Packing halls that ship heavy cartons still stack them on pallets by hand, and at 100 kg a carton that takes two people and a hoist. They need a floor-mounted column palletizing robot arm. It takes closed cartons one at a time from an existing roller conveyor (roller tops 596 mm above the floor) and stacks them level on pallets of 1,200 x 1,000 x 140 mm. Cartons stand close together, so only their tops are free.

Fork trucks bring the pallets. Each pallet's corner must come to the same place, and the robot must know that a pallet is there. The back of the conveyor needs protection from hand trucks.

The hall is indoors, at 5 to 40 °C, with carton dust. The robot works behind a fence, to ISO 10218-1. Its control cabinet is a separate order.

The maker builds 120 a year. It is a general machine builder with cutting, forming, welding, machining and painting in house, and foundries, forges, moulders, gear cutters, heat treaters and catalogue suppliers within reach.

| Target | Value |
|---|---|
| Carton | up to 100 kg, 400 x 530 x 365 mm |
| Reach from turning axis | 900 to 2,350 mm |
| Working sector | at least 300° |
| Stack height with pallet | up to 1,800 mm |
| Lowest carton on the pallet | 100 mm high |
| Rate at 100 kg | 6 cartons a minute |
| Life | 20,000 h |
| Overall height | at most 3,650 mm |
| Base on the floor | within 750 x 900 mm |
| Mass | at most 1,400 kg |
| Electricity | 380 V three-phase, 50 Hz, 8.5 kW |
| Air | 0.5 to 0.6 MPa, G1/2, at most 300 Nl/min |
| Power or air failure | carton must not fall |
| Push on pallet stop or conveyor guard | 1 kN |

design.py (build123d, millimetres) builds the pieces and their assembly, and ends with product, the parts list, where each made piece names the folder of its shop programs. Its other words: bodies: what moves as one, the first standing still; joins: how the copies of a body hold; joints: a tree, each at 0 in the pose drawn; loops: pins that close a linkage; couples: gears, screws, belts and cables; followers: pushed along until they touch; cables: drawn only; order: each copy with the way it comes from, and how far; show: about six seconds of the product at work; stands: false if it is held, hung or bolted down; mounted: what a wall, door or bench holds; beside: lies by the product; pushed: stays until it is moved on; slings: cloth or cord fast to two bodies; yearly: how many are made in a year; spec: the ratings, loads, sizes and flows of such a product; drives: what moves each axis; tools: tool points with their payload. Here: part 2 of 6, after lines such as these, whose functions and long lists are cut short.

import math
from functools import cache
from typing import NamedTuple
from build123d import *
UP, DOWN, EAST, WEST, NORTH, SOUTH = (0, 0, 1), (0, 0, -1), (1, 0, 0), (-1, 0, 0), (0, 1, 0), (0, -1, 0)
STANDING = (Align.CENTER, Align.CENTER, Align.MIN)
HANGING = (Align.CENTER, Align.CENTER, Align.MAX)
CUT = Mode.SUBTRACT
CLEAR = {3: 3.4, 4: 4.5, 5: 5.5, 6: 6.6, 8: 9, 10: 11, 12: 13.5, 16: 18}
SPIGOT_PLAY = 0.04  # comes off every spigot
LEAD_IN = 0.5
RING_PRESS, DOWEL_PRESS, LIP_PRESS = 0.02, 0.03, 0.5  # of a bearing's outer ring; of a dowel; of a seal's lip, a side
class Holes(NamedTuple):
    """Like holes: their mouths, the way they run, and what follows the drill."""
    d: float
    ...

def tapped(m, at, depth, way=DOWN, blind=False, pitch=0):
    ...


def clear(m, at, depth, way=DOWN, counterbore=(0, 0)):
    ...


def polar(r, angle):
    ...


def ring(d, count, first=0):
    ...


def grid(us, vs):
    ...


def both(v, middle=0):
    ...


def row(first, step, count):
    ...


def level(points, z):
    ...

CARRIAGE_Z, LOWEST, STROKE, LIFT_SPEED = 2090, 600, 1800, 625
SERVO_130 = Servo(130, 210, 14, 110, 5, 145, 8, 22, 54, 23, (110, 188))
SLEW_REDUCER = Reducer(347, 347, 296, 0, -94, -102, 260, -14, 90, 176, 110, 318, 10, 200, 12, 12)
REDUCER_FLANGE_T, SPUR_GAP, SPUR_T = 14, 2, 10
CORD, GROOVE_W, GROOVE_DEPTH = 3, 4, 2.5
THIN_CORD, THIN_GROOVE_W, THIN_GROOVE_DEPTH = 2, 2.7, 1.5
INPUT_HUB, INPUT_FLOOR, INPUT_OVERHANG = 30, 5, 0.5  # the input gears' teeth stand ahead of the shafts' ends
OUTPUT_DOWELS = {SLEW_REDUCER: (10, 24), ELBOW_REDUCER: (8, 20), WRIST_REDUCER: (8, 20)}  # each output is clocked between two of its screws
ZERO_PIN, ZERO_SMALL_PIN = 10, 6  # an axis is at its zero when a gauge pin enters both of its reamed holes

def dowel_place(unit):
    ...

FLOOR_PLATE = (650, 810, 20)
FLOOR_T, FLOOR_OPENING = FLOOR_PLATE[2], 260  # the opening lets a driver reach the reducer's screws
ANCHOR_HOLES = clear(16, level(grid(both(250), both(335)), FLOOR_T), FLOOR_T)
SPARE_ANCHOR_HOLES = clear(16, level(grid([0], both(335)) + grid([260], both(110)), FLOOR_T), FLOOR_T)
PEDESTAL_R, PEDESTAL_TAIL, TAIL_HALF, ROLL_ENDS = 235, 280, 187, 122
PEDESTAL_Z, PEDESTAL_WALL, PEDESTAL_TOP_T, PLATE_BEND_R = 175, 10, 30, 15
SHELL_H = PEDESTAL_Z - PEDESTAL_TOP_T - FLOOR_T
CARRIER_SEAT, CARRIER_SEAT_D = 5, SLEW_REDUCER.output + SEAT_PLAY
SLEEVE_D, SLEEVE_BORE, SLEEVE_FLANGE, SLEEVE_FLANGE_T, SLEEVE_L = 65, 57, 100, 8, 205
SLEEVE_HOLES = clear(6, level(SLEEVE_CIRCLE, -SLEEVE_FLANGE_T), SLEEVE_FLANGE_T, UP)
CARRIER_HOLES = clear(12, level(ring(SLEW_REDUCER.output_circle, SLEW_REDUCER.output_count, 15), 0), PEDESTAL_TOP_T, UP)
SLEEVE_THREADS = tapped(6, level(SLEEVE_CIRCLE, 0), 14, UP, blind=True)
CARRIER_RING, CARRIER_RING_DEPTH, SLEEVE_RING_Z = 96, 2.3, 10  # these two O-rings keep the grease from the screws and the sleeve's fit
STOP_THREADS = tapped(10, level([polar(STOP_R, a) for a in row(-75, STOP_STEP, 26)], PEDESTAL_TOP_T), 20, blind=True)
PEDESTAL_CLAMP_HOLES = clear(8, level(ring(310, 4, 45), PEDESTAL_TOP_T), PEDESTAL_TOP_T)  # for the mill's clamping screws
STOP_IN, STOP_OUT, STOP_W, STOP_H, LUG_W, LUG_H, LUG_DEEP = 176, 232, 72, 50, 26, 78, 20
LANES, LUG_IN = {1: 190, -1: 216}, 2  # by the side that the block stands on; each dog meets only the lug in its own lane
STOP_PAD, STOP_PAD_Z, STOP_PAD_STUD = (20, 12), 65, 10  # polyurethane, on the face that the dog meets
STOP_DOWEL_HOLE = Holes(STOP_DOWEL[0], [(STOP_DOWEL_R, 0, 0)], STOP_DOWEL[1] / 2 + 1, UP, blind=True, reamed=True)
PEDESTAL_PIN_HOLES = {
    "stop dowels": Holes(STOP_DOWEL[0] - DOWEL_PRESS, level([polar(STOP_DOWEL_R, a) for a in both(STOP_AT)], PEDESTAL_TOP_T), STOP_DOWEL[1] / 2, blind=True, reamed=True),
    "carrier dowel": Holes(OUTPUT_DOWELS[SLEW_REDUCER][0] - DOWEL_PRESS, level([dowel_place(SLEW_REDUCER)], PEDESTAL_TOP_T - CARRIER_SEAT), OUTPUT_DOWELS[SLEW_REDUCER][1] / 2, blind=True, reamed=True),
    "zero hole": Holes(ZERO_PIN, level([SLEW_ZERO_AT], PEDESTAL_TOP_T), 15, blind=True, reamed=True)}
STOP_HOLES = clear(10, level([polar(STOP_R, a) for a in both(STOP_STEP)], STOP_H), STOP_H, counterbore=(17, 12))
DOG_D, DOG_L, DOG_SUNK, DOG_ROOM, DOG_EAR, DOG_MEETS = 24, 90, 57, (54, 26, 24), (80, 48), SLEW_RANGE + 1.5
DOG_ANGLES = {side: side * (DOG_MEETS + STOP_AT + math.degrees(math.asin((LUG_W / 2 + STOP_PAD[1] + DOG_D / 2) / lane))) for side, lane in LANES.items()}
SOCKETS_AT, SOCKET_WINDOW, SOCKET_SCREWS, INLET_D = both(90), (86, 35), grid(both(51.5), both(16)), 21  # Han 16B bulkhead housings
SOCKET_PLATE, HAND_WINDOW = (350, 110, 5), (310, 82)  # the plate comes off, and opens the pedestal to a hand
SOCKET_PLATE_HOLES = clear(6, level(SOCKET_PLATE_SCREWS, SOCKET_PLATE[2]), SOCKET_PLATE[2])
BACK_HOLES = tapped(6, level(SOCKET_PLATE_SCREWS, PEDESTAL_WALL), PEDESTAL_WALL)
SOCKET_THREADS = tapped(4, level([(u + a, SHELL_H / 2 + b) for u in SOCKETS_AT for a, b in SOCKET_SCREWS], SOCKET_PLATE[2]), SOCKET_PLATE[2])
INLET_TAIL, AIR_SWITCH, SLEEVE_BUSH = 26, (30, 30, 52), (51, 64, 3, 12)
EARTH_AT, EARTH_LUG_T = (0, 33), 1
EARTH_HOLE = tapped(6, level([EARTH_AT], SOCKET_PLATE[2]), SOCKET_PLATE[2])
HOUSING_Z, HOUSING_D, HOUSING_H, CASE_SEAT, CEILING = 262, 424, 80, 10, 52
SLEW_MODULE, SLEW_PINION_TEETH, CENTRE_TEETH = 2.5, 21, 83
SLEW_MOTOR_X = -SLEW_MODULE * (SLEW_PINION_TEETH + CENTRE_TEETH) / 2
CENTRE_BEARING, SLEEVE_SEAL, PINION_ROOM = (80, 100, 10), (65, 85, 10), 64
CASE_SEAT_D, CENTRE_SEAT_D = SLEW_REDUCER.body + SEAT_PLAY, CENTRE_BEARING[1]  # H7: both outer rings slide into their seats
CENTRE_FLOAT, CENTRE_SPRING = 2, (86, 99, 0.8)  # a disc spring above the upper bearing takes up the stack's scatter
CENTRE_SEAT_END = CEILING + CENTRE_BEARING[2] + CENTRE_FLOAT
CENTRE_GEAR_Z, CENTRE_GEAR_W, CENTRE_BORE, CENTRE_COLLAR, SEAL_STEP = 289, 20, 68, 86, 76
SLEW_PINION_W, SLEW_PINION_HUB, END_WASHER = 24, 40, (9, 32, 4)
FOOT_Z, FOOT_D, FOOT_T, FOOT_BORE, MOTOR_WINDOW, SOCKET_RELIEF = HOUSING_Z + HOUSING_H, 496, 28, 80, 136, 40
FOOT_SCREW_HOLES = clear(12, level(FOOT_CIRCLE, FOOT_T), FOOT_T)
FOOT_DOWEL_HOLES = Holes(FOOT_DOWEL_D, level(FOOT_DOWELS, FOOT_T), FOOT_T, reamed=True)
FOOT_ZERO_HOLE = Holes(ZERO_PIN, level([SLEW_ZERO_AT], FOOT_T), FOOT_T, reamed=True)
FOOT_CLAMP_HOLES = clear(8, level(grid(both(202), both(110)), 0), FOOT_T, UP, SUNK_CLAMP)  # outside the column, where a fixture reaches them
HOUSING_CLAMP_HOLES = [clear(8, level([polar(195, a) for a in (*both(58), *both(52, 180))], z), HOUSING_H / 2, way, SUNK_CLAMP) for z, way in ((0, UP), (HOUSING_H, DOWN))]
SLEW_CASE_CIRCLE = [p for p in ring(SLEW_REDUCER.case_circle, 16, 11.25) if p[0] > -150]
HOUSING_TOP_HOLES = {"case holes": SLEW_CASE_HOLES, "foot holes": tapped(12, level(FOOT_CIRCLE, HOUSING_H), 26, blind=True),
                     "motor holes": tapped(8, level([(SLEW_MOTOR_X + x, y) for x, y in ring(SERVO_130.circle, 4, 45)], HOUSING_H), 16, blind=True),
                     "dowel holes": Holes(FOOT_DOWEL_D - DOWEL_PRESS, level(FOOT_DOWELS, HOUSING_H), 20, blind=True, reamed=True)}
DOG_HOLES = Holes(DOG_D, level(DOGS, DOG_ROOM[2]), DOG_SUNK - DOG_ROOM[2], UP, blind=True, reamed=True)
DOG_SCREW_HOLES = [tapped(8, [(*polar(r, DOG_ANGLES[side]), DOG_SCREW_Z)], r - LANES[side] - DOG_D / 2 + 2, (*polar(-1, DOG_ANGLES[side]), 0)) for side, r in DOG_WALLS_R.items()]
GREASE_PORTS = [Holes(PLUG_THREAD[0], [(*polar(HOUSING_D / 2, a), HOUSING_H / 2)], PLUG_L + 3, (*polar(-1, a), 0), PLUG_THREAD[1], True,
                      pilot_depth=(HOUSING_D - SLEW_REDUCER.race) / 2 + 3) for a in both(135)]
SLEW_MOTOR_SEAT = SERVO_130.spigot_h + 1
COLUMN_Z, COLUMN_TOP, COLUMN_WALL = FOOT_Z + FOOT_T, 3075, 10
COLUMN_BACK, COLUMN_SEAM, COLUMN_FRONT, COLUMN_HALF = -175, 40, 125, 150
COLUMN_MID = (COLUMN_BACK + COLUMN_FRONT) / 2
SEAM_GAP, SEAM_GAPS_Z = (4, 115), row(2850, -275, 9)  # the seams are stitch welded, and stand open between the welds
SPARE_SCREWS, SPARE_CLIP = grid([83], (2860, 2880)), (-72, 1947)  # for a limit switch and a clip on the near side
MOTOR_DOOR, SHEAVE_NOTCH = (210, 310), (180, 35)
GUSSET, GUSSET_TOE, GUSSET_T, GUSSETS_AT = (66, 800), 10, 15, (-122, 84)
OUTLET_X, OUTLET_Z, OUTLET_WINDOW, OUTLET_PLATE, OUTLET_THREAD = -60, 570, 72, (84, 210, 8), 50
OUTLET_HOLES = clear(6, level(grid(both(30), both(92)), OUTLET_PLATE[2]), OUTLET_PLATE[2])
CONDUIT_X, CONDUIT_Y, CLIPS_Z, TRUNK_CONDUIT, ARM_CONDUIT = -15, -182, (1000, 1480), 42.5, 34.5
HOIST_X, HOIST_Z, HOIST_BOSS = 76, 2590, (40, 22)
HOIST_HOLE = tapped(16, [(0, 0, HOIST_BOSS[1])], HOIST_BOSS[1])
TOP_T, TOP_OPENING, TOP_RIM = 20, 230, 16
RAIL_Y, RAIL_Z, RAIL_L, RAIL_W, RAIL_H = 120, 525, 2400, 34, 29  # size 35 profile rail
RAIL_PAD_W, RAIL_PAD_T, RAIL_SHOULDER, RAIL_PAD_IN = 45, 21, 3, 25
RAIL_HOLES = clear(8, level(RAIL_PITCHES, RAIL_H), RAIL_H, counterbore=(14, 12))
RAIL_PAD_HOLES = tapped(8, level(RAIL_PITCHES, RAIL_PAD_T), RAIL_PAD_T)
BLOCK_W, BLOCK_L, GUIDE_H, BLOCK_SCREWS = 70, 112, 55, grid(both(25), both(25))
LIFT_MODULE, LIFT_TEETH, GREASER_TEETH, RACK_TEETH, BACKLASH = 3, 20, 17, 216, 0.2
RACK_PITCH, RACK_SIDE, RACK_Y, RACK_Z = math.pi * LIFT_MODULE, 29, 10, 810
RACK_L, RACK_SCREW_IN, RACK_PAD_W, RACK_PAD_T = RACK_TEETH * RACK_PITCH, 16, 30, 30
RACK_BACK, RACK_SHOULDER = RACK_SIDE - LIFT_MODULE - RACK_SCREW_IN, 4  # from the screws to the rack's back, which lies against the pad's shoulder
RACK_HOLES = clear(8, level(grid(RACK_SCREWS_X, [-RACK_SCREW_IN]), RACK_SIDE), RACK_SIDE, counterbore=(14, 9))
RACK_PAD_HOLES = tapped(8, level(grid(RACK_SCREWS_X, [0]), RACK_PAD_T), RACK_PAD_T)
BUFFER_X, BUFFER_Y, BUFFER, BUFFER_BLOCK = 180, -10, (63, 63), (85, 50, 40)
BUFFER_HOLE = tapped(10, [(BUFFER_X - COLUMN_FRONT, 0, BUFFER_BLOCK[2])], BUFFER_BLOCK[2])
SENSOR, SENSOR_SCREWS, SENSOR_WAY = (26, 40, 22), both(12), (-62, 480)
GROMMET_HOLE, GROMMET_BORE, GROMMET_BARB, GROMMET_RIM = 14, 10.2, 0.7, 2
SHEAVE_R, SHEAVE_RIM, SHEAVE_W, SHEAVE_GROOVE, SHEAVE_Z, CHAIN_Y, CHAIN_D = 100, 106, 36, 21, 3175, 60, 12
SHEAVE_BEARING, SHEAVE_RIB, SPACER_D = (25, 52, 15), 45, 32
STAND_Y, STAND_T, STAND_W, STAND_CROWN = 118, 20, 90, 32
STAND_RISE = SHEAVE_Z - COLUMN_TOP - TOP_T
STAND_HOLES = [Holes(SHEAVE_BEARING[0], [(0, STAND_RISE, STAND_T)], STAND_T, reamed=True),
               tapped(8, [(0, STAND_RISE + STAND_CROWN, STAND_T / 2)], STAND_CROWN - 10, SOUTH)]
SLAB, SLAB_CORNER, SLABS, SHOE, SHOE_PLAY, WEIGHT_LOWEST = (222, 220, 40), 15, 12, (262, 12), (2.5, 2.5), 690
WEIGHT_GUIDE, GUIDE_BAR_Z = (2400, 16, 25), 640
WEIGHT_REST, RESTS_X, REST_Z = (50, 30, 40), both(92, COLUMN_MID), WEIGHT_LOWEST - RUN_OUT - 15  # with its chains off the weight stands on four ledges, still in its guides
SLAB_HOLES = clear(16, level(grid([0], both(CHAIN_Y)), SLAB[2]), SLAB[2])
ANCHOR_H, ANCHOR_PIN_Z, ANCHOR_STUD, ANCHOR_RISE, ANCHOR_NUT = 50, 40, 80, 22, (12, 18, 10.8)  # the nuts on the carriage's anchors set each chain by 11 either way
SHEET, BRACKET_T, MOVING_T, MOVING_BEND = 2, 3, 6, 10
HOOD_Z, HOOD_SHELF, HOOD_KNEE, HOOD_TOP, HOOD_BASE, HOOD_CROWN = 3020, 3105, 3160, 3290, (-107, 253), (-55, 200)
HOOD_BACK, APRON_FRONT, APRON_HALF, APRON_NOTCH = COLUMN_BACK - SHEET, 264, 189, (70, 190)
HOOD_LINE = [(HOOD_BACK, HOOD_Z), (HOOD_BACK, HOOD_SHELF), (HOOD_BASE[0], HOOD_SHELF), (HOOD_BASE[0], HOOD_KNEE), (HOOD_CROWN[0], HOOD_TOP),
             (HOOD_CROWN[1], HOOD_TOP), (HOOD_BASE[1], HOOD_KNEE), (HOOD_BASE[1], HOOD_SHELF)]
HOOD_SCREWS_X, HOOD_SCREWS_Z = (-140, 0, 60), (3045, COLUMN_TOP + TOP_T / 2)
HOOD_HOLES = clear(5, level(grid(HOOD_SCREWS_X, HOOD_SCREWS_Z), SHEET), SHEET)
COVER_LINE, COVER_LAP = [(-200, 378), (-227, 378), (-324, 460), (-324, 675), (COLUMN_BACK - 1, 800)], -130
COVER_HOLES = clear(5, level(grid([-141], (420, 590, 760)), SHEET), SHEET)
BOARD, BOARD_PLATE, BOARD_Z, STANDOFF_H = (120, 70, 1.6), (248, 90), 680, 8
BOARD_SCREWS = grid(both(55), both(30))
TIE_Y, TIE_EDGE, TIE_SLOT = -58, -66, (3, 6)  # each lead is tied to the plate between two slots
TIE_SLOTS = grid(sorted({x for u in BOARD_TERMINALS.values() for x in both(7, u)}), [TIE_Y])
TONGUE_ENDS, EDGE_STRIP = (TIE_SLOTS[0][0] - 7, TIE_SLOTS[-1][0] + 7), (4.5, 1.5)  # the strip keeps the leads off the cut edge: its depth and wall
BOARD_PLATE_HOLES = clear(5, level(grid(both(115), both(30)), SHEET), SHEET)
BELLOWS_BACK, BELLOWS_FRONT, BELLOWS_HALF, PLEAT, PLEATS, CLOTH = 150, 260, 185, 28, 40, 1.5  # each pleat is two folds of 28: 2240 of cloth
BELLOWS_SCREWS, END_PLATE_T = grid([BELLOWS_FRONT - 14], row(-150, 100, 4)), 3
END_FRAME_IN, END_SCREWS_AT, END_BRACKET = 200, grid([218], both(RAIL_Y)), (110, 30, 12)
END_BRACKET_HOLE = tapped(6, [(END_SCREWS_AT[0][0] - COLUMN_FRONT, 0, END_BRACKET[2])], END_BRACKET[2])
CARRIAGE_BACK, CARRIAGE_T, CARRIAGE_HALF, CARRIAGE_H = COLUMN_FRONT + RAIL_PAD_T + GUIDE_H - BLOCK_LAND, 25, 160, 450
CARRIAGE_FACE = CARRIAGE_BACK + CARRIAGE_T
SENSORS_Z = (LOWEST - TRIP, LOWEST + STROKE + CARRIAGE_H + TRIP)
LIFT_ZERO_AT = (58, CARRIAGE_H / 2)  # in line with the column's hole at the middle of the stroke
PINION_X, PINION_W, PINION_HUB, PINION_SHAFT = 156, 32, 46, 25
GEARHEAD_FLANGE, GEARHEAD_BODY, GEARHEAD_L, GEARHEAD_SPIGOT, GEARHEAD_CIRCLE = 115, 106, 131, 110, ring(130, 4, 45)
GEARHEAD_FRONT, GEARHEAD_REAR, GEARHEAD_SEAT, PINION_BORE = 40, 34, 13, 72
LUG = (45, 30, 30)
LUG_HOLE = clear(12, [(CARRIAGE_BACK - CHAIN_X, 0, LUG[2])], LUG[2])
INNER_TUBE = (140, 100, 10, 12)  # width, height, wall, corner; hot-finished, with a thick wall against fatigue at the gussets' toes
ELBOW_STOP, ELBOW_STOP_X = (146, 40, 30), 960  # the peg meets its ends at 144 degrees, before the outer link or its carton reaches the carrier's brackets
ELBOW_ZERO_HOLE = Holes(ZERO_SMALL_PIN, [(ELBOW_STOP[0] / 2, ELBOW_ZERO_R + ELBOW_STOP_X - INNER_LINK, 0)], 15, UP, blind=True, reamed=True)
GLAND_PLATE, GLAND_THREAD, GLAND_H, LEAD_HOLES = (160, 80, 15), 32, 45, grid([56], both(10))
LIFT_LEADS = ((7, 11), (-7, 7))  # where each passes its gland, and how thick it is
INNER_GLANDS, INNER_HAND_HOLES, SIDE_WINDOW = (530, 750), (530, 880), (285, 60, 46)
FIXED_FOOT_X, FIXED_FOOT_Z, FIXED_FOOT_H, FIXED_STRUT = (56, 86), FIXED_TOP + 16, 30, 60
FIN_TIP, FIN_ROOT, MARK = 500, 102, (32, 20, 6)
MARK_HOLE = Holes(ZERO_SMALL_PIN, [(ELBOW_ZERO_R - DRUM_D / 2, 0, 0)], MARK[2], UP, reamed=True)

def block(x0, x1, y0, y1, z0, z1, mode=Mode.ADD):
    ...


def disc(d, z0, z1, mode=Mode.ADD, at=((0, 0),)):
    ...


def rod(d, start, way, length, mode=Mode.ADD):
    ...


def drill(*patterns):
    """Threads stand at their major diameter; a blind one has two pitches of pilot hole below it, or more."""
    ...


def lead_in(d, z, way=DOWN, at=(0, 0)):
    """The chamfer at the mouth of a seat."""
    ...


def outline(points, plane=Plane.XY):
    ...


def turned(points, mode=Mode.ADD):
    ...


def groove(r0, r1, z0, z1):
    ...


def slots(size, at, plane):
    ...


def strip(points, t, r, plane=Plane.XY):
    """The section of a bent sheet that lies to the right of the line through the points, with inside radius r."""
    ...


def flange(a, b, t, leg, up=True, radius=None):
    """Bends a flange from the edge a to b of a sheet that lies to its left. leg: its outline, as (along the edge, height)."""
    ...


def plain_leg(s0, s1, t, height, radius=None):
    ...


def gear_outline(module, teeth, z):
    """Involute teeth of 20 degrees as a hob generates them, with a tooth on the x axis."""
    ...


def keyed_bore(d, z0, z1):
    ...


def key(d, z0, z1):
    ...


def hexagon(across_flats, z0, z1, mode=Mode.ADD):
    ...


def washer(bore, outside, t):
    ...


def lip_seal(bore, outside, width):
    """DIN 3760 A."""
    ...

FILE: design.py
@cache
def oval_grommet():
    (_, length, width), wall = SIDE_WINDOW, INNER_TUBE[2]
    with BuildPart() as part:
        for grown, z0, z1, mode in ((GROMMET_RIM, 0, GROMMET_RIM, Mode.ADD), (0.1, -wall, 0, Mode.ADD), (GROMMET_BARB, -wall - 2, -wall, Mode.ADD), (-2, -wall - 2, GROMMET_RIM, CUT)):
            extrude(slots((length + 2 * grown, width + 2 * grown), [(0, 0)], Plane.XY.offset(z0)), z1 - z0, mode=mode)
    return part.part


# Servo motors: the flange's face is z = 0, the shaft points to -z

def servo_bearing_sizes(servo):
    """Journal, outside diameter, width, and where the two bearings stand."""
    return servo.shaft + 6, round(servo.frame * 0.42), 9, (1, round(servo.length * 0.72))


def socket_faces(servo):
    return [(servo.frame / 2 + 2, servo.sockets_at[0]), (round(servo.frame * 0.38) + 2, servo.sockets_at[1])]


@cache
def make_servo_housing(servo):
    frame, length = servo.frame, servo.length
    journal, seat, width, seats = servo_bearing_sizes(servo)
    notch = servo.circle / 2 * math.sqrt(0.5) - servo.screw - 0.5
    with BuildPart() as part:
        Box(frame, frame, 0.7 * length, align=STANDING)
        disc(1.28 * frame, 0, length, Mode.INTERSECT)
        for sx, sy in grid(both(1), both(1)):
            block(sx * notch, sx * frame, sy * notch, sy * frame, servo.flange, length, CUT)
        disc(servo.spigot - SPIGOT_PLAY, -servo.spigot_h, 0)
        disc(0.92 * frame, 0.7 * length, 0.8 * length)
        if servo.frame > 100:
            disc(0.74 * frame, 0.8 * length, length)
            chamfer(part.edges().group_by(Axis.Z)[-1], 3)
        else:
            extrude(outline([(sx * a, sy * b) for sx, sy, flip in ((1, 1, 1), (-1, 1, -1), (-1, -1, 1), (1, -1, -1))
                             for a, b in [(socket_faces(servo)[1][0], notch - 6), (notch - 6, frame / 2)][::flip]], Plane.XY.offset(0.8 * length)), 0.2 * length)
        for x, z in socket_faces(servo):
            rod(servo.socket + 4, (x - 8, 0, z), EAST, 8)
            rod(servo.socket, (x, 0, z), EAST, servo.socket / 2)
        disc(0.84 * frame, servo.flange + 2, 0.68 * length, CUT)
        disc(0.58 * frame, 0.82 * length, length - 4, CUT)
        disc(journal + 2, -servo.spigot_h, 0.82 * length, CUT)
        for z in seats:
            disc(seat, z, z + width, CUT)
        drill(servo_screw_holes(servo))
    return part.part


def servo_screw_holes(servo):
    return clear(servo.screw, level(ring(servo.circle, 4, 45), servo.flange), servo.flange)


@cache
def make_servo_stator(servo):
    r, z0, z1 = servo.frame / 4, 0.19 * servo.length, 0.48 * servo.length
    back, head = 0.42 * servo.frame, 0.05 * servo.length
    with BuildPart() as part:
        turned([(r, z0), (r + 3, z0), (r + 3, z0 - head), (back - 4, z0 - head), (back - 4, z0), (back, z0),
                (back, z1), (back - 4, z1), (back - 4, z1 + head), (r + 3, z1 + head), (r + 3, z1), (r, z1)])
    return part.part


def shaft_end_thread(servo):
    return tapped(8 if servo.shaft > 20 else 6, [(0, 0, -servo.reach)], 19, UP)


@cache
def make_servo_rotor(servo):
    journal, _, width, seats = servo_bearing_sizes(servo)
    with BuildPart() as part:
        disc(servo.shaft, -servo.reach, -servo.spigot_h)
        key(servo.shaft, 3 - servo.reach, -servo.spigot_h - 5)
        disc(journal - 0.05, -servo.spigot_h, seats[1] + width)
        disc(journal + 1.5, seats[0] + width + 0.05, seats[1] - 0.05)
        disc(journal + 1.5, -servo.spigot_h - 1, seats[0] - 0.05)
        disc(servo.frame / 2 - 1, 0.19 * servo.length, 0.48 * servo.length)
        disc(9, seats[1] + width, 0.9 * servo.length)
        drill(shaft_end_thread(servo))
    return part.part


def make_servo_bearing(servo):
    return washer(*servo_bearing_sizes(servo)[:3])


@cache
def make_servo_brake(servo):
    """Magnet body, armature and pressure plate of the spring-applied brake."""
    bore, r, z0, z1 = servo.shaft / 2 + 4, 0.38 * servo.frame, 0.56 * servo.length, 0.68 * servo.length
    with BuildPart() as part:
        turned([(bore, z0), (r, z0), (r, z0 + 3), (r - 8, z0 + 3), (r - 8, z0 + 7), (r, z0 + 7), (r, z1), (bore, z1)])
    return part.part


@cache
def make_servo_encoder(servo):
    with BuildPart() as part:
        disc(0.5 * servo.frame, 0.82 * servo.length, 0.93 * servo.length)
        disc(9.2, 0.82 * servo.length, 0.91 * servo.length, CUT)
    return part.part


@cache
def make_plug(thread):
    """A keyed round plug with its coupling nut and cable clamp."""
    r = thread / 2
    with BuildPart() as part:
        turned([(r, 0), (1.3 * r, 0), (1.3 * r, 1.5 * r), (r, 1.7 * r), (r, 3 * r), (1.25 * r, 3.1 * r), (1.25 * r, 4.1 * r), (0.8 * r, 4.4 * r),
                (0.7 * r, 5.4 * r), (0.5 * r, 5.4 * r), (0.5 * r, 3 * r), (0, 3 * r), (0, r + 0.6), (r, r + 0.6)])
    return part.part


PLUG_KNEE, PLUG_TURN = 55, 220  # the angled ones point back and away from the cable carrier


@cache
def make_angle_plug(thread):
    """The same plug with an angled back; its lead leaves toward +x."""
    r = thread / 2
    with BuildPart() as part:
        turned([(r, 0), (1.3 * r, 0), (1.3 * r, 1.5 * r), (r, 1.7 * r), (r, 2.4 * r), (1.2 * r, 2.5 * r), (1.2 * r, 3.1 * r), (0.9 * r, 3.2 * r), (0.9 * r, PLUG_KNEE),
                (0, PLUG_KNEE), (0, r + 0.6), (r, r + 0.6)])
        rod(1.25 * thread, (-1.2 * r, 0, PLUG_KNEE), EAST, 2.4 * r)
        chamfer(part.edges().filter_by(GeomType.CIRCLE).sort_by(Axis.X)[0], 2)
        rod(0.9 * thread, (0, 0, PLUG_KNEE), EAST, 3 * r)
        rod(r, (r, 0, PLUG_KNEE), EAST, 2 * r, CUT)
    return part.part


# Cycloidal reducers: the case's mounting face is z = 0

def reducer_levels(unit):
    """Where the room of the cycloid discs begins and ends, the main bearings' width, and their journal."""
    high = unit.carrier_top - unit.face
    return round(unit.face + 0.44 * high), round(unit.face + 0.8 * high), round(0.125 * high), round(0.82 * unit.race)


def case_holes(unit):
    if unit is SLEW_REDUCER:
        return tapped(unit.case_screw, level(SLEW_CASE_CIRCLE, 0), 22)
    return clear(unit.case_screw, level(ring(unit.case_circle, 16, 11.25), -REDUCER_FLANGE_T), REDUCER_FLANGE_T, UP)


def output_holes(unit):
    first = 180 / unit.output_count
    return tapped(unit.output_screw, level(ring(unit.output_circle, unit.output_count, first), unit.face), min(1.75 * unit.output_screw, reducer_levels(unit)[0] - unit.face - 2), UP)


def groove_z(unit):
    return unit.top / 2 if unit.top else -CASE_SEAT / 2


@cache
def make_reducer_case(unit):
    low, high, _, _ = reducer_levels(unit)
    with BuildPart() as part:
        disc(unit.body - SPIGOT_PLAY, unit.bottom, unit.top)
        if unit.flange > unit.body:
            disc(unit.flange, -REDUCER_FLANGE_T, 0)
        r, z = unit.body / 2, groove_z(unit)
        groove(r - GROOVE_DEPTH, r + 1, *both(GROOVE_W / 2, z))
        disc(unit.race, unit.bottom, low, CUT)
        disc(unit.race, high, unit.top, CUT)
        disc(unit.race - 8, low, high, CUT)
        drill(case_holes(unit))
    return part.part


@cache
def make_reducer_carrier(unit):
    low, high, width, journal = reducer_levels(unit)
    with BuildPart() as part:
        disc(unit.output - SPIGOT_PLAY, unit.face, low - width - 0.05)
        disc(journal, unit.face, low)
        disc(0.16 * unit.race, low, high, at=ring(unit.cranks, 3, 60))
        disc(journal, high, unit.carrier_top)
        disc(journal + 6, high + width + 0.05, unit.carrier_top)
        disc(unit.bore, low - 6 if unit is not SLEW_REDUCER else unit.face, unit.carrier_top, CUT)
        if unit is SLEW_REDUCER:
            disc(CENTRE_SEAT_D, unit.carrier_top - CENTRE_BEARING[2], unit.carrier_top, CUT)
        disc(0.1 * unit.race, low - 5, unit.carrier_top, CUT, ring(unit.cranks, 3))
        pin, length = OUTPUT_DOWELS[unit]
        disc(pin, unit.face, unit.face + length / 2 + 1, CUT, [dowel_place(unit)])
        drill(output_holes(unit))
    return part.part


def make_main_bearing(unit):
    _, _, width, journal = reducer_levels(unit)
    return washer(journal, unit.race - 0.1, width)


def make_output_seal(unit):
    return lip_seal(unit.output - SPIGOT_PLAY, unit.race, 6)


@cache
def make_cycloid_disc(unit):
    low, high, _, _ = reducer_levels(unit)
    t = (high - low - 3) / 2
    with BuildPart() as part:
        disc(unit.race - 10, 0, t)
        disc(0.045 * unit.race, 0, t, CUT, ring(unit.race - 8, 39))
        disc(unit.bore + 2, 0, t, CUT)
        disc(0.16 * unit.race + 4, 0, t, CUT, ring(unit.cranks, 3, 60))
        disc(0.1 * unit.race, 0, t, CUT, ring(unit.cranks, 3))
    return part.part


@cache
def make_crank(unit):
    """A crankshaft with its spur gear, drawn at the pitch circle."""
    with BuildPart() as part:
        disc(0.1 * unit.race, reducer_levels(unit)[0] - 5, unit.carrier_top + SPUR_GAP)
        disc(unit.cranks - unit.input_d - 0.6, unit.carrier_top + SPUR_GAP, unit.carrier_top + SPUR_GAP + SPUR_T)
    return part.part


def input_gear_tip(unit, web):
    """From the motor's face to the gear's far end."""
    return unit.carrier_top + SPUR_GAP - 1 - web[1]


@cache
def make_input_gear(unit, servo, web):
    """A keyed hub with twelve teeth of module 1.5 ahead of it, drawn at the pitch circle; a screw through them draws it onto the shaft."""
    shoulder, floor, tip = -servo.spigot_h - 1, -servo.reach - INPUT_OVERHANG, input_gear_tip(unit, web)
    with BuildPart() as part:
        disc(INPUT_HUB, floor - INPUT_FLOOR, shoulder)
        disc(unit.input_d, tip, floor)
        keyed_bore(servo.shaft, floor, shoulder)
        disc(CLEAR[6], tip, floor, CUT)
    return part.part


@cache
def make_centre_spring():
    """Drawn a tenth into the bearing and into the seat's floor."""
    bore, outside, t = CENTRE_SPRING
    with BuildPart() as part:
        turned([(outside / 2, -0.1), (outside / 2, t - 0.1), (bore / 2, CENTRE_FLOAT + 0.1), (bore / 2, CENTRE_FLOAT + 0.1 - t)])
    return part.part


@cache
def make_centre_gear():
    low = HOUSING_Z + CASE_SEAT + SLEW_REDUCER.carrier_top - CENTRE_GEAR_Z
    high, width = HOUSING_Z + CEILING - CENTRE_GEAR_Z, CENTRE_BEARING[2]
    with BuildPart() as part:
        disc(CENTRE_COLLAR, low, high)
        disc(CENTRE_BEARING[0], low - width, high + width)
        disc(SLEW_REDUCER.input_d, low + SPUR_GAP, low + SPUR_GAP + SPUR_T)
        extrude(gear_outline(SLEW_MODULE, CENTRE_TEETH, 0), CENTRE_GEAR_W, dir=UP)
        disc(CENTRE_BORE, low - width, high + width, CUT)
    return part.part


# Planetary gearhead: the output flange's face is z = 0

GEARHEAD_MOTOR_HOLES = tapped(8, level(ring(SERVO_130.circle, 4, 45), GEARHEAD_L), 16)
GEARHEAD_FLANGE_HOLES = clear(8, level(GEARHEAD_CIRCLE, GEARHEAD_FRONT), GEARHEAD_FRONT, counterbore=(14, 25))
GEARHEAD_END_THREAD = tapped(8, [(0, 0, PINION_X + 1 - CARRIAGE_FACE)], 20, UP)
SUN_D, PLANET_D, PLANETS_Z, PLANET_W = 9, 35, 52, 20
ADAPTER_Z, ADAPTER_PILOT, ADAPTER_CIRCLE = GEARHEAD_L - GEARHEAD_REAR, (70, 3), ring(88, 4)
ADAPTER_THREADS = tapped(6, level(ADAPTER_CIRCLE, ADAPTER_Z), 16)
ADAPTER_HOLES = clear(6, level(ADAPTER_CIRCLE, GEARHEAD_L), GEARHEAD_REAR, counterbore=(11, 13))


@cache
def make_gearhead_housing():
    end = ADAPTER_Z + ADAPTER_PILOT[1]
    with BuildPart() as part:
        Box(GEARHEAD_FLANGE, GEARHEAD_FLANGE, GEARHEAD_FRONT, align=STANDING)
        chamfer(part.edges().filter_by(Axis.Z), 6)
        disc(GEARHEAD_BODY, GEARHEAD_FRONT, ADAPTER_Z)
        disc(ADAPTER_PILOT[0] - SPIGOT_PLAY, ADAPTER_Z, end)
        disc(GEARHEAD_SPIGOT - SPIGOT_PLAY, -12, 0)
        turned([(0, -12), (18, -12), (18, -6), (36, -6), (36, 11), (30, 11), (30, 21), (36, 21), (36, 38), (40.5, 38), (40.5, PLANETS_Z + PLANET_W + 2),
                (20.1, PLANETS_Z + PLANET_W + 2), (20.1, end), (0, end)], CUT)
        drill(ADAPTER_THREADS, GEARHEAD_FLANGE_HOLES)
    return part.part


@cache
def make_motor_adapter():
    """Goes on after the gearhead's own screws, which it covers."""
    with BuildPart() as part:
        block(*both(SERVO_130.frame / 2), *both(SERVO_130.frame / 2), ADAPTER_Z, GEARHEAD_L)
        chamfer(part.edges().filter_by(Axis.Z), 6)
        disc(ADAPTER_PILOT[0], ADAPTER_Z, ADAPTER_Z + ADAPTER_PILOT[1] + 1, CUT)
        disc(48, ADAPTER_Z, GEARHEAD_L, CUT)
        disc(SERVO_130.spigot, GEARHEAD_L - SERVO_130.spigot_h - 1, GEARHEAD_L, CUT)
        drill(GEARHEAD_MOTOR_HOLES, ADAPTER_HOLES)
    return part.part


@cache
def make_gearhead_shaft():
    """The planet carrier with its output shaft and key."""
    end = PINION_X + 1 - CARRIAGE_FACE
    with BuildPart() as part:
        disc(PINION_SHAFT, end, -CARRIAGE_T)
        key(PINION_SHAFT, end + 3, -CARRIAGE_T - 5)
        disc(34.95, -CARRIAGE_T, 39)
        disc(44, 11.05, 20.95)
        disc(76, 38.05, PLANETS_Z)
        disc(12, PLANETS_Z, PLANETS_Z + PLANET_W, at=ring(SUN_D + PLANET_D + 1, 3))
        drill(GEARHEAD_END_THREAD)
    return part.part


@cache
def make_gearhead_sun():
    """The sun gear with the keyed hub that takes the motor's shaft."""
    hub = PLANETS_Z + PLANET_W + 2.05
    with BuildPart() as part:
        disc(SUN_D, PLANETS_Z + 1, hub)
        disc(40, hub, GEARHEAD_L - SERVO_130.spigot_h - 1)
        disc(46, ADAPTER_Z + ADAPTER_PILOT[1] + 0.05, GEARHEAD_L - SERVO_130.spigot_h - 1)
        keyed_bore(SERVO_130.shaft, GEARHEAD_L - SERVO_130.reach - 0.5, GEARHEAD_L)
    return part.part


# Base

@cache
def make_floor_plate():
    with BuildPart() as part:
        Box(*FLOOR_PLATE, align=STANDING)
        disc(FLOOR_OPENING, 0, FLOOR_T, CUT)
        drill(ANCHOR_HOLES, SPARE_ANCHOR_HOLES)
    return part.part


def keyhole(inset=0, tail=PEDESTAL_TAIL):
    """The pedestal's plan: a round body that runs out into a square tail."""
    x, y = polar(PEDESTAL_R - inset, ROLL_ENDS)
    half = TAIL_HALF - inset
    knee = x + (y - half) * math.tan(math.radians(ROLL_ENDS))
    with BuildSketch() as sketch:
        with BuildLine():
            ThreePointArc((x, -y), (PEDESTAL_R - inset, 0), (x, y))
            Polyline((x, y), (knee, half), (-tail, half), (-tail, -half), (knee, -half), (x, -y))
        make_face()
        fillet([v for v in sketch.vertices() if abs(v.X - knee) < 0.01], PLATE_BEND_R + inset)
    return sketch.sketch


@cache
def make_pedestal_shell():
    with BuildPart() as part:
        extrude(keyhole(), SHELL_H)
        extrude(keyhole(PEDESTAL_WALL, PEDESTAL_TAIL + 1), SHELL_H, mode=CUT)
    return part.part


@cache
def make_pedestal_back():
    """Closes the tail, but for the window under the socket plate"""
    with BuildPart() as part:
        with BuildSketch():
            with Locations((0, SHELL_H / 2)):
                Rectangle(2 * (TAIL_HALF - PEDESTAL_WALL), SHELL_H)
                RectangleRounded(*HAND_WINDOW, 10, mode=CUT)
        extrude(amount=PEDESTAL_WALL)
        drill(BACK_HOLES)
    return part.part


@cache
def make_socket_plate():
    """Carries the power socket, the signal socket, the earth bolt and the air inlet"""
    with BuildPart() as part:
        with BuildSketch():
            with Locations((0, SHELL_H / 2)):
                RectangleRounded(*SOCKET_PLATE[:2], 5)
                Circle(INLET_D / 2, mode=CUT)
            with Locations(*grid(SOCKETS_AT, [SHELL_H / 2])):
                Rectangle(*SOCKET_WINDOW, mode=CUT)
        extrude(amount=SOCKET_PLATE[2])
        drill(SOCKET_PLATE_HOLES, SOCKET_THREADS, EARTH_HOLE)
    return part.part


@cache
def make_pedestal_top():
    with BuildPart() as part:
        extrude(keyhole(), PEDESTAL_TOP_T)
        disc(CARRIER_SEAT_D, PEDESTAL_TOP_T - CARRIER_SEAT, PEDESTAL_TOP_T, CUT)
        lead_in(CARRIER_SEAT_D, PEDESTAL_TOP_T)
        disc(CARRIER_RING + 2 * CORD, PEDESTAL_TOP_T - CARRIER_SEAT - CARRIER_RING_DEPTH, PEDESTAL_TOP_T, CUT)
        disc(SLEEVE_D, 0, PEDESTAL_TOP_T, CUT)
        lead_in(SLEEVE_D, 0, UP)
        drill(CARRIER_HOLES, SLEEVE_THREADS, STOP_THREADS, PEDESTAL_CLAMP_HOLES, *PEDESTAL_PIN_HOLES.values())
    return part.part


SLEEVE_RING = SLEEVE_D - 2 * THIN_GROOVE_DEPTH


def sleeve_section():
    r, bore, rim = (SLEEVE_D - SPIGOT_PLAY) / 2, SLEEVE_BORE / 2, SLEEVE_FLANGE / 2
    return [(bore + 1, -SLEEVE_FLANGE_T), (rim, -SLEEVE_FLANGE_T), (rim, 0), (r, 0), (r, SLEEVE_L - 3), (r - 1, SLEEVE_L),
            (bore + 1, SLEEVE_L), (bore, SLEEVE_L - 1), (bore, 1 - SLEEVE_FLANGE_T)]


@cache
def make_cable_sleeve():
    with BuildPart() as part:
        turned(sleeve_section())
        groove(SLEEVE_RING / 2, SLEEVE_D, *both(THIN_GROOVE_W / 2, SLEEVE_RING_Z))
        drill(SLEEVE_HOLES)
    return part.part


@cache
def make_sleeve_bush():
    """The leads turn on its rounded mouth, not on the steel"""
    bore, rim, t, length = SLEEVE_BUSH
    with BuildPart() as part:
        disc(rim, 0, t)
        disc(SLEEVE_BORE + 0.08, -length, 0)
        disc(bore, -length, t, CUT)
        fillet(part.edges().group_by(Axis.Z)[-1].sort_by(SortBy.RADIUS)[0], t)
    return part.part


def stop_pad_hole(side):
    return tapped(6, [(LANES[side] - LUG_IN, side * LUG_W / 2, STOP_PAD_Z)], STOP_PAD_STUD + 2, (0, -side, 0), blind=True)


@cache
def make_slew_stop(side):
    with BuildPart() as part:
        block(STOP_IN, STOP_OUT, -STOP_W / 2, STOP_W / 2, 0, STOP_H)
        block(*both(LUG_DEEP / 2, LANES[side] - LUG_IN), -LUG_W / 2, LUG_W / 2, STOP_H, LUG_H)
        drill(STOP_HOLES, STOP_DOWEL_HOLE, stop_pad_hole(side))
    return part.part


@cache
def make_slew_dog():
    with BuildPart() as part:
        disc(DOG_D - SPIGOT_PLAY, 0, DOG_L)
        chamfer(part.edges().filter_by(GeomType.CIRCLE), 1)
    return part.part


@cache
def make_socket():
    """Han 16B bulkhead housing with its insert."""
    with BuildPart() as part:
        Box(113, 43, 4, align=STANDING)
        Box(93, 40, 29, align=STANDING)
        with Locations((0, 0, 10)):
            Box(84, 33, 19, align=STANDING, mode=CUT)
        Box(SOCKET_WINDOW[0] - 2, SOCKET_WINDOW[1] - 2, 22, align=HANGING)
        drill(clear(4, level(SOCKET_SCREWS, 4), 4))
    return part.part


@cache
def make_earth_lug():
    with BuildPart() as part:
        disc(12, 0, EARTH_LUG_T)
        block(-14, 0, -3, 3, 0, EARTH_LUG_T)
        rod(6, (-10, 0, 3), WEST, 12)
        disc(6.4, 0, EARTH_LUG_T, CUT)
    return part.part


@cache
def make_air_inlet():
    """G1/2 bulkhead union."""
    with BuildPart() as part:
        hexagon(27, 0, 20)
        disc(20, -INLET_TAIL, 0)
        disc(10.2, -INLET_TAIL, 20, CUT)
        disc(20.955, 6, 20, CUT)  # G1/2
    return part.part


@cache
def make_air_switch():
    """Screws onto the inlet's tail; the air runs through it to a push-in outlet"""
    with BuildPart() as part:
        Box(*AIR_SWITCH, align=HANGING)
        disc(20, -12, 0, CUT)
        disc(10.2, -AIR_SWITCH[2], 0, CUT)
    return part.part


# Slew drive and column

def dog_slots(size, sides):
    """Ovals along the dogs' lanes."""
    with BuildSketch() as sketch:
        for side in sides:
            with Locations(polar(LANES[side], DOG_ANGLES[side])):
                SlotOverall(*size, rotation=DOG_ANGLES[side] + 90)
    return sketch.sketch


def housing_plan():
    """Round, with an ear at the rear for the outer dog"""
    with BuildSketch() as sketch:
        Circle(HOUSING_D / 2)
        add(dog_slots(DOG_EAR, [-1]))
        fillet([v for v in sketch.vertices() if v.X < 0 and abs(Vector(v).length - HOUSING_D / 2) < 0.01], 12)
    return sketch.sketch


@cache
def make_slew_housing():
    with BuildPart() as part:
        extrude(housing_plan(), HOUSING_H, dir=UP)
        extrude(dog_slots(DOG_ROOM[:2], LANES), DOG_ROOM[2], dir=UP, mode=CUT)
        disc(CASE_SEAT_D, 0, CASE_SEAT, CUT)
        disc(SLEW_REDUCER.race, 0, CEILING, CUT)
        disc(CENTRE_SEAT_D, CEILING, CENTRE_SEAT_END, CUT)
        disc(SEAL_STEP, 0, HOUSING_H, CUT)
        disc(SLEEVE_SEAL[1], HOUSING_H - SLEEVE_SEAL[2], HOUSING_H, CUT)
        disc(PINION_ROOM, 0, HOUSING_H, CUT, [(SLEW_MOTOR_X, 0)])
        disc(SERVO_130.spigot, HOUSING_H - SLEW_MOTOR_SEAT, HOUSING_H, CUT, [(SLEW_MOTOR_X, 0)])
        lead_in(CASE_SEAT_D, 0, UP)
        lead_in(CENTRE_SEAT_D, CEILING, UP)
        lead_in(SLEEVE_SEAL[1], HOUSING_H)
        disc(SERVO_130.spigot + 2 * THIN_GROOVE_W, HOUSING_H - THIN_GROOVE_DEPTH, HOUSING_H, CUT, [(SLEW_MOTOR_X, 0)])
        lead_in(SERVO_130.spigot, HOUSING_H - THIN_GROOVE_DEPTH, at=(SLEW_MOTOR_X, 0))
        drill(*HOUSING_TOP_HOLES.values(), DOG_HOLES, *DOG_SCREW_HOLES, *HOUSING_CLAMP_HOLES, *GREASE_PORTS)
    return part.part


@cache
def make_pinion(module, teeth, width, hub, length, shaft):
    with BuildPart() as part:
        extrude(gear_outline(module, teeth, 0), width, dir=UP)
        disc(hub, width, length)
        keyed_bore(shaft, 0, length)
        lead_in(shaft, length)
    return part.part


SLEW_PINION = (SLEW_MODULE, SLEW_PINION_TEETH, SLEW_PINION_W, SLEW_PINION_HUB, SERVO_130.reach - SERVO_130.spigot_h, SERVO_130.shaft)
LIFT_PINION = (LIFT_MODULE, LIFT_TEETH, PINION_W, PINION_HUB, CARRIAGE_BACK - PINION_X, PINION_SHAFT)


def make_end_washer():
    return washer(*END_WASHER)


def make_slew_pinion():
    return make_pinion(*SLEW_PINION)


def make_lift_pinion():
    return make_pinion(*LIFT_PINION)


def foot_plan():
    with BuildSketch() as sketch:
        Circle(FOOT_D / 2)
        Circle(FOOT_BORE / 2, mode=CUT)
        with Locations((SLEW_MOTOR_X, 0)):
            RectangleRounded(MOTOR_WINDOW, MOTOR_WINDOW, 12, mode=CUT)
        with Locations((SLEW_MOTOR_X - MOTOR_WINDOW / 2, 0)):
            Circle(SOCKET_RELIEF / 2, mode=CUT)
    return sketch.sketch


@cache
def make_foot_flange():
    with BuildPart() as part:
        extrude(foot_plan(), FOOT_T)
        drill(FOOT_SCREW_HOLES, FOOT_DOWEL_HOLES, FOOT_ZERO_HOLE, FOOT_CLAMP_HOLES)
    return part.part


def side_holes(m, points, sides=(-1, 1), blind=0):
    """Tapped holes at (x, z) in the column's side walls."""
    return [tapped(m, [(x, side * COLUMN_HALF, z) for x, z in points], blind or COLUMN_WALL, (0, -side, 0), bool(blind)) for side in sides]


REAR_CHANNEL_HOLES = [*side_holes(5, [(x, HOOD_SCREWS_Z[0]) for x in HOOD_SCREWS_X if x < COLUMN_SEAM] + [p[:2] for p in COVER_HOLES.at]),
                      *side_holes(6, [(OUTLET_X + x, OUTLET_Z + z) for x, z, _ in OUTLET_HOLES.at] + grid([CONDUIT_X], CLIPS_Z) + [SPARE_CLIP], [-1]),
                      tapped(5, [(COLUMN_BACK, y, BOARD_Z + z) for y, z, _ in BOARD_PLATE_HOLES.at], COLUMN_WALL, EAST)]
SPARE_HOLES = side_holes(4, SPARE_SCREWS, [-1])[0]
FRONT_CHANNEL_HOLES = [SPARE_HOLES, *side_holes(5, [(x, HOOD_SCREWS_Z[0]) for x in HOOD_SCREWS_X if x > COLUMN_SEAM]), *side_holes(6, grid(FIXED_FOOT_X, [FIXED_FOOT_Z]), [-1]),
                       tapped(4, [(COLUMN_FRONT, BUFFER_Y, z + a) for z in SENSORS_Z for a in SENSOR_SCREWS], COLUMN_WALL, WEST),
                       Holes(ZERO_PIN, [(COLUMN_FRONT, LIFT_ZERO_AT[0], LOWEST + STROKE / 2 + LIFT_ZERO_AT[1])], COLUMN_WALL, WEST, reamed=True)]

TOP_PLATE_HOLES = side_holes(5, grid(HOOD_SCREWS_X, [TOP_T / 2]), blind=12)


@cache
def make_rear_channel():
    line = [(COLUMN_SEAM, -COLUMN_HALF), (COLUMN_BACK, -COLUMN_HALF), (COLUMN_BACK, COLUMN_HALF), (COLUMN_SEAM, COLUMN_HALF)]
    with BuildPart() as part:
        extrude(strip(line, COLUMN_WALL, PLATE_BEND_R, Plane.XY.offset(COLUMN_Z)), COLUMN_TOP - COLUMN_Z)
        block(COLUMN_BACK, COLUMN_MID, *both(MOTOR_DOOR[0] / 2), COLUMN_Z, COLUMN_Z + MOTOR_DOOR[1], CUT)
        with Locations(*[(COLUMN_SEAM, 0, z) for z in SEAM_GAPS_Z]):
            Box(2 * SEAM_GAP[0], 2 * COLUMN_HALF, SEAM_GAP[1], mode=CUT)
        rod(OUTLET_WINDOW, (OUTLET_X, -COLUMN_HALF, OUTLET_Z), NORTH, COLUMN_WALL, CUT)
        drill(*REAR_CHANNEL_HOLES)
    return part.part


@cache
def make_front_channel():
    line = [(COLUMN_SEAM, COLUMN_HALF), (COLUMN_FRONT, COLUMN_HALF), (COLUMN_FRONT, -COLUMN_HALF), (COLUMN_SEAM, -COLUMN_HALF)]
    with BuildPart() as part:
        extrude(strip(line, COLUMN_WALL, PLATE_BEND_R, Plane.XY.offset(COLUMN_Z)), COLUMN_TOP - COLUMN_Z)
        block(COLUMN_SEAM, COLUMN_FRONT, *both(SHEAVE_NOTCH[0] / 2), COLUMN_TOP - SHEAVE_NOTCH[1], COLUMN_TOP, CUT)
        rod(GROMMET_HOLE, (COLUMN_FRONT, *SENSOR_WAY), WEST, COLUMN_WALL, CUT)
        drill(*FRONT_CHANNEL_HOLES)
    return part.part


@cache
def make_column_gusset():
    with BuildPart() as part:
        extrude(outline([(0, 0), (GUSSET[0], 0), (GUSSET[0], 2 * GUSSET_TOE), (GUSSET_TOE, GUSSET[1]), (0, GUSSET[1])]), GUSSET_T)
    return part.part


@cache
def make_top_plate():
    """Open toward the front: the counterweight goes in through it"""
    with BuildPart() as part:
        with BuildSketch():
            with Locations((COLUMN_MID, 0)):
                RectangleRounded(COLUMN_FRONT - COLUMN_BACK, 2 * COLUMN_HALF, PLATE_BEND_R + COLUMN_WALL)
            with Locations((COLUMN_MID + TOP_RIM + 20, 0)):
                RectangleRounded(COLUMN_FRONT - COLUMN_BACK + 40, TOP_OPENING, 10, mode=CUT)
        extrude(amount=TOP_T)
        drill(*TOP_PLATE_HOLES)
    return part.part


@cache
def make_sheave_stand():
    with BuildPart() as part:
        extrude(outline([(-STAND_W / 2, 0), (STAND_W / 2, 0), (STAND_W / 2, STAND_RISE - 20), (20, STAND_RISE + STAND_CROWN),
                         (-20, STAND_RISE + STAND_CROWN), (-STAND_W / 2, STAND_RISE - 20)]), STAND_T)
        drill(*STAND_HOLES)
    return part.part


@cache
def make_rail_pad():
    """The rail's reference edge lies against the shoulder."""
    with BuildPart() as part:
        block(0, RAIL_L, -RAIL_PAD_IN, RAIL_PAD_W - RAIL_PAD_IN, 0, RAIL_PAD_T)
        block(0, RAIL_L, -RAIL_PAD_IN, -RAIL_W / 2, RAIL_PAD_T, RAIL_PAD_T + RAIL_SHOULDER)
        drill(RAIL_PAD_HOLES)
    return part.part


@cache
def make_rack_pad():
    with BuildPart() as part:
        block(0, round(RACK_L), *both(RACK_PAD_W / 2), 0, RACK_PAD_T)
        block(0, round(RACK_L), -RACK_PAD_W / 2, -RACK_BACK, RACK_PAD_T, RACK_PAD_T + RACK_SHOULDER)
        drill(RACK_PAD_HOLES)
    return part.part


@cache
def make_lug(size, hole=None):
    """A length of bar that is welded on; it starts at x = 0."""
    with BuildPart() as part:
        block(0, size[0], *both(size[1] / 2), 0, size[2])
        if hole:
            drill(LUG_HOLES[hole])
    return part.part


LUG_HOLES = {"buffer": BUFFER_HOLE, "bellows": END_BRACKET_HOLE, "chain": LUG_HOLE, "elbow": ELBOW_ZERO_HOLE, "mark": MARK_HOLE}


def make_buffer_block():
    return make_lug(BUFFER_BLOCK, "buffer")


def make_bellows_bracket():
    return make_lug(END_BRACKET, "bellows")


def make_carriage_lug():
    return make_lug(LUG, "chain")


def make_elbow_stop():
    return make_lug(ELBOW_STOP, "elbow")


def make_zero_mark():
    return make_lug(MARK, "mark")


def make_weight_guide():
    return make_lug(WEIGHT_GUIDE)


def make_weight_rest():
    return make_lug(WEIGHT_REST)


@cache
def make_hoist_boss():
    with BuildPart() as part:
        disc(HOIST_BOSS[0], 0, HOIST_BOSS[1])
        drill(HOIST_HOLE)
    return part.part


@cache
def make_hoist_ring():
    """M16 swivel hoist ring; its link hangs toward -y."""
    with BuildPart() as part:
        disc(16, -20, 0)
        turned([(0, 0), (19, 0), (19, 12), (16, 22), (12, 30), (0, 30)])
        with Locations(Pos(0, 0, 34) * Rot(0, 90, 0)):
            Torus(13, 6)
        with BuildSketch(Plane.XY.offset(28)) as link:
            with Locations((0, -32)):
                SlotOverall(90, 52, rotation=90)
                SlotOverall(66, 28, rotation=90, mode=CUT)
        loop = extrude(link.sketch, 12, mode=Mode.PRIVATE)
        add(loop.fillet(5, loop.edges().group_by(Axis.Z)[0] + loop.edges().group_by(Axis.Z)[-1]))
    return part.part


def rail_section(play=0.0):
    half, waist = RAIL_W / 2 + play, 11.5 + play
    side = [(half, 0), (half, 7), (waist, 12), (waist, 16), (half, 21), (half, 25), (half - 4, RAIL_H + play)]
    return outline([*side, *[(-y, z) for y, z in side[::-1]]], Plane.YZ)


@cache
def make_rail():
    with BuildPart() as part:
        extrude(rail_section(), RAIL_L)
        drill(RAIL_HOLES)
    return part.part


BLOCK_THREADS = tapped(8, level(BLOCK_SCREWS, GUIDE_H), 12)


@cache
def make_guide_block():
    with BuildPart() as part:
        block(*both(40), *both(BLOCK_W / 2), 7.5, GUIDE_H)
        block(*both(BLOCK_L / 2), *both(BLOCK_W / 2 - 1), 8, GUIDE_H - 6)
        extrude(rail_section(0.04), BLOCK_L, both=True, mode=CUT)
        drill(BLOCK_THREADS)
    return part.part


@cache
def make_rack():
    """The pitch line is the x axis; both ends lie in the middle of a gap."""
    lean = math.tan(math.radians(20))
    tip, root = RACK_PITCH / 4 - LIFT_MODULE * lean, RACK_PITCH / 4 + 1.25 * LIFT_MODULE * lean
    floor, back = -1.25 * LIFT_MODULE, LIFT_MODULE - RACK_SIDE
    teeth = [(x + dx, y) for x in row(RACK_PITCH / 2, RACK_PITCH, RACK_TEETH) for dx, y in ((-root, floor), (-tip, LIFT_MODULE), (tip, LIFT_MODULE), (root, floor))]
    with BuildPart() as part:
        extrude(outline([(0, back), (0, floor), *teeth, (RACK_L, floor), (RACK_L, back)]), RACK_SIDE)
        drill(RACK_HOLES)
    return part.part


@cache
def make_buffer(size, stud_m, stud_l):
    with BuildPart() as part:
        disc(size[0], 0, size[1])
        fillet(part.edges().sort_by(Axis.Z)[-1], size[0] / 10)
        disc(stud_m, -stud_l, 0)
    return part.part


SENSOR_HOLES = clear(4, level(grid([0], SENSOR_SCREWS), SENSOR[2]), SENSOR[2], counterbore=(8, 10))


@cache
def make_sensor():
    with BuildPart() as part:
        Box(*SENSOR, align=STANDING)
        drill(SENSOR_HOLES)
    return part.part


@cache
def make_outlet_plate():
    with BuildPart() as part:
        Box(*OUTLET_PLATE, align=STANDING)
        disc(OUTLET_THREAD + 0.5, 0, OUTLET_PLATE[2], CUT)
        drill(OUTLET_HOLES)
    return part.part


@cache
def make_gland(thread, conduit, thread_l):
    """Straight fitting for corrugated conduit."""
    with BuildPart() as part:
        disc(thread, -thread_l, 0)
        hexagon(max(thread + 6, conduit + 7), 0, 8)
        disc(conduit + 8, 8, 14)
        disc(conduit + 11, 14, GLAND_H)
        chamfer(part.edges().sort_by(Axis.Z)[-1], 2)
        disc(min(thread - 5, conduit - 4), -thread_l, GLAND_H, CUT)
        disc(conduit + 0.5, 14, GLAND_H, CUT)
    return part.part


@cache
def make_lead_gland():
    """Its insert grips the lift motor's two leads."""
    with BuildPart() as part:
        disc(GLAND_THREAD, -11, 0)
        hexagon(36, 0, 8)
        disc(38, 8, GLAND_H)
        chamfer(part.edges().sort_by(Axis.Z)[-1], 4)
        for y, d in LIFT_LEADS:
            disc(d + 0.2, -11, GLAND_H, CUT, [(0, y)])
    return part.part


CLIP_HOLE = clear(6, [(0, 0, 4)], 4)


@cache
def make_conduit_clip():
    rise = -CONDUIT_Y - COLUMN_HALF
    with BuildPart() as part:
        block(*both(26), *both(10), 0, rise + 10)
        rod(TRUNK_CONDUIT + 0.5, (0, -10, rise), NORTH, 20, CUT)
        disc(12, 4, rise, CUT)
        drill(CLIP_HOLE)
    return part.part


# Counterweight

SHEAVE_TREAD = SHEAVE_R - CHAIN_D / 2


@cache
def make_sheave():
    seat, width, half, groove = (SHEAVE_BEARING[1] - RING_PRESS) / 2, SHEAVE_BEARING[2], SHEAVE_W / 2, SHEAVE_GROOVE / 2
    side = [(SHEAVE_RIB / 2, half - width), (seat, half - width), (seat, half - LEAD_IN), (seat + LEAD_IN, half),
            (SHEAVE_RIM - 1, half), (SHEAVE_RIM, half - 1), (SHEAVE_RIM, groove), (SHEAVE_TREAD, groove)]
    with BuildPart() as part:
        turned([*side, *[(r, -z) for r, z in side[::-1]]])
    return part.part


SHEAVE_SHAFT_D, SHAFT_L = SHEAVE_BEARING[0] - 0.01, 2 * (STAND_Y + STAND_T)
OUTER_SPACER_L, MIDDLE_SPACER_L = STAND_Y - CHAIN_Y - SHEAVE_W / 2 - 1, 2 * CHAIN_Y - SHEAVE_W


@cache
def make_sheave_shaft():
    with BuildPart() as part:
        disc(SHEAVE_SHAFT_D, 0, SHAFT_L)
        chamfer(part.edges().filter_by(GeomType.CIRCLE), 1)
    return part.part


def make_outer_spacer():
    return washer(SHEAVE_BEARING[0] + 1, SPACER_D, OUTER_SPACER_L)


def make_middle_spacer():
    return washer(SHEAVE_BEARING[0] + 1, SPACER_D, MIDDLE_SPACER_L)


@cache
def make_weight_slab():
    with BuildPart() as part:
        with BuildSketch():
            RectangleRounded(*SLAB[:2], SLAB_CORNER)
        extrude(amount=SLAB[2])
        drill(SLAB_HOLES)
    return part.part


@cache
def make_weight_shoe():
    """Its forks run on the two guide bars."""
    fork = (COLUMN_FRONT - COLUMN_BACK) / 2 - COLUMN_WALL - WEIGHT_GUIDE[2] - SHOE_PLAY[0]
    with BuildPart() as part:
        with BuildSketch():
            RectangleRounded(SHOE[0], 2 * CHAIN_Y + 50, SLAB_CORNER)
            with Locations(*grid(both(fork + 20), [0])):
                Rectangle(40, WEIGHT_GUIDE[1] + 2 * SHOE_PLAY[1], mode=CUT)
        extrude(amount=SHOE[1])
        drill(SLAB_HOLES)
    return part.part


@cache
def make_chain_anchor(stud_m=0, nut_m=0):
    """Leaf chain anchor with its pin, and a stud or a tapped boss."""
    with BuildPart() as part:
        hexagon(24, 0, 26)
        block(*both(9), *both(10), 26, ANCHOR_H)
        block(*both(9), *both(CHAIN_D / 2 + 0.2), ANCHOR_H - 18, ANCHOR_H, CUT)
        rod(5, (0, -13, ANCHOR_PIN_Z), NORTH, 26)
        if stud_m:
            disc(stud_m, -ANCHOR_STUD, 0)
        else:
            disc(nut_m, 0, 22, CUT)
    return part.part


# Hood, rear cover and bellows

@cache
def make_hood_side():
    with BuildPart() as part:
        extrude(outline([*HOOD_LINE, (COLUMN_FRONT, HOOD_SHELF), (COLUMN_FRONT, HOOD_Z)]), SHEET)
        drill(HOOD_HOLES)
    return part.part


@cache
def make_hood_wrap():
    with BuildPart() as part:
        extrude(strip(HOOD_LINE, SHEET, SHEET), 2 * COLUMN_HALF)
    return part.part


@cache
def make_hood_apron():
    front, half, deep = APRON_FRONT - 2 * SHEET, APRON_HALF - 2 * SHEET, HOOD_SHELF - HOOD_Z
    length, lap = front - COLUMN_FRONT, SHEET - 0.3
    with BuildPart() as part:
        block(COLUMN_FRONT, front, -half, half, 0, SHEET)
        block(COLUMN_FRONT, COLUMN_FRONT + APRON_NOTCH[0], *both(APRON_NOTCH[1] / 2), 0, SHEET, CUT)
        flange((front, -half), (front, half), SHEET, plain_leg(-lap, 2 * half + lap, SHEET, deep), up=False)
        flange((COLUMN_FRONT, -half), (front, -half), SHEET, plain_leg(0, length + lap, SHEET, deep), up=False)
        flange((front, half), (COLUMN_FRONT, half), SHEET, plain_leg(-lap, length, SHEET, deep), up=False)
    return part.part


@cache
def make_cover_side():
    with BuildPart() as part:
        extrude(outline([*COVER_LINE, (COVER_LAP, COVER_LINE[-1][1]), (COVER_LAP, COVER_LINE[0][1])]), SHEET)
        drill(COVER_HOLES)
    return part.part


@cache
def make_cover_wrap():
    with BuildPart() as part:
        extrude(strip([*COVER_LINE[:-1], (COVER_LINE[-1][0] - 1.2, COVER_LINE[-1][1] - 1)], SHEET, SHEET), 2 * COLUMN_HALF)
    return part.part


STANDOFF_HOLES = Holes(4.2, level(BOARD_SCREWS, SHEET), SHEET)


@cache
def make_board_plate():
    with BuildPart() as part:
        with BuildSketch():
            RectangleRounded(*BOARD_PLATE, 4)
        extrude(amount=SHEET)
        block(*TONGUE_ENDS, TIE_EDGE, 0, 0, SHEET)
        with Locations(*TIE_SLOTS):
            Box(*TIE_SLOT, SHEET, align=STANDING, mode=CUT)
        drill(BOARD_PLATE_HOLES, STANDOFF_HOLES)
    return part.part


@cache
def make_edge_strip():
    deep, wall = EDGE_STRIP
    with BuildPart() as part:
        block(*TONGUE_ENDS, TIE_EDGE - wall, TIE_EDGE + deep, -wall, SHEET + wall)
        fillet(part.edges().filter_by(Axis.X).group_by(Axis.Y)[0], wall)
        block(*TONGUE_ENDS, TIE_EDGE, TIE_EDGE + deep, 0.1, SHEET - 0.1, CUT)
    return part.part


BOARD_HOLES = Holes(3.2, level(BOARD_SCREWS, BOARD[2]), BOARD[2])


@cache
def make_junction_board():
    with BuildPart() as part:
        Box(*BOARD, align=STANDING)
        drill(BOARD_HOLES)
    return part.part


def bellows_plan(outside, inside):
    """A U round the rails, between two insets from the pleats' crests."""
    corners = lambda inset: [(BELLOWS_BACK, inset - BELLOWS_HALF), (BELLOWS_FRONT - inset, inset - BELLOWS_HALF),
                             (BELLOWS_FRONT - inset, BELLOWS_HALF - inset), (BELLOWS_BACK, BELLOWS_HALF - inset)]
    return corners(outside) + corners(inside)[::-1]


END_PLATE_THREADS = tapped(4, level(BELLOWS_SCREWS, END_PLATE_T), END_PLATE_T)
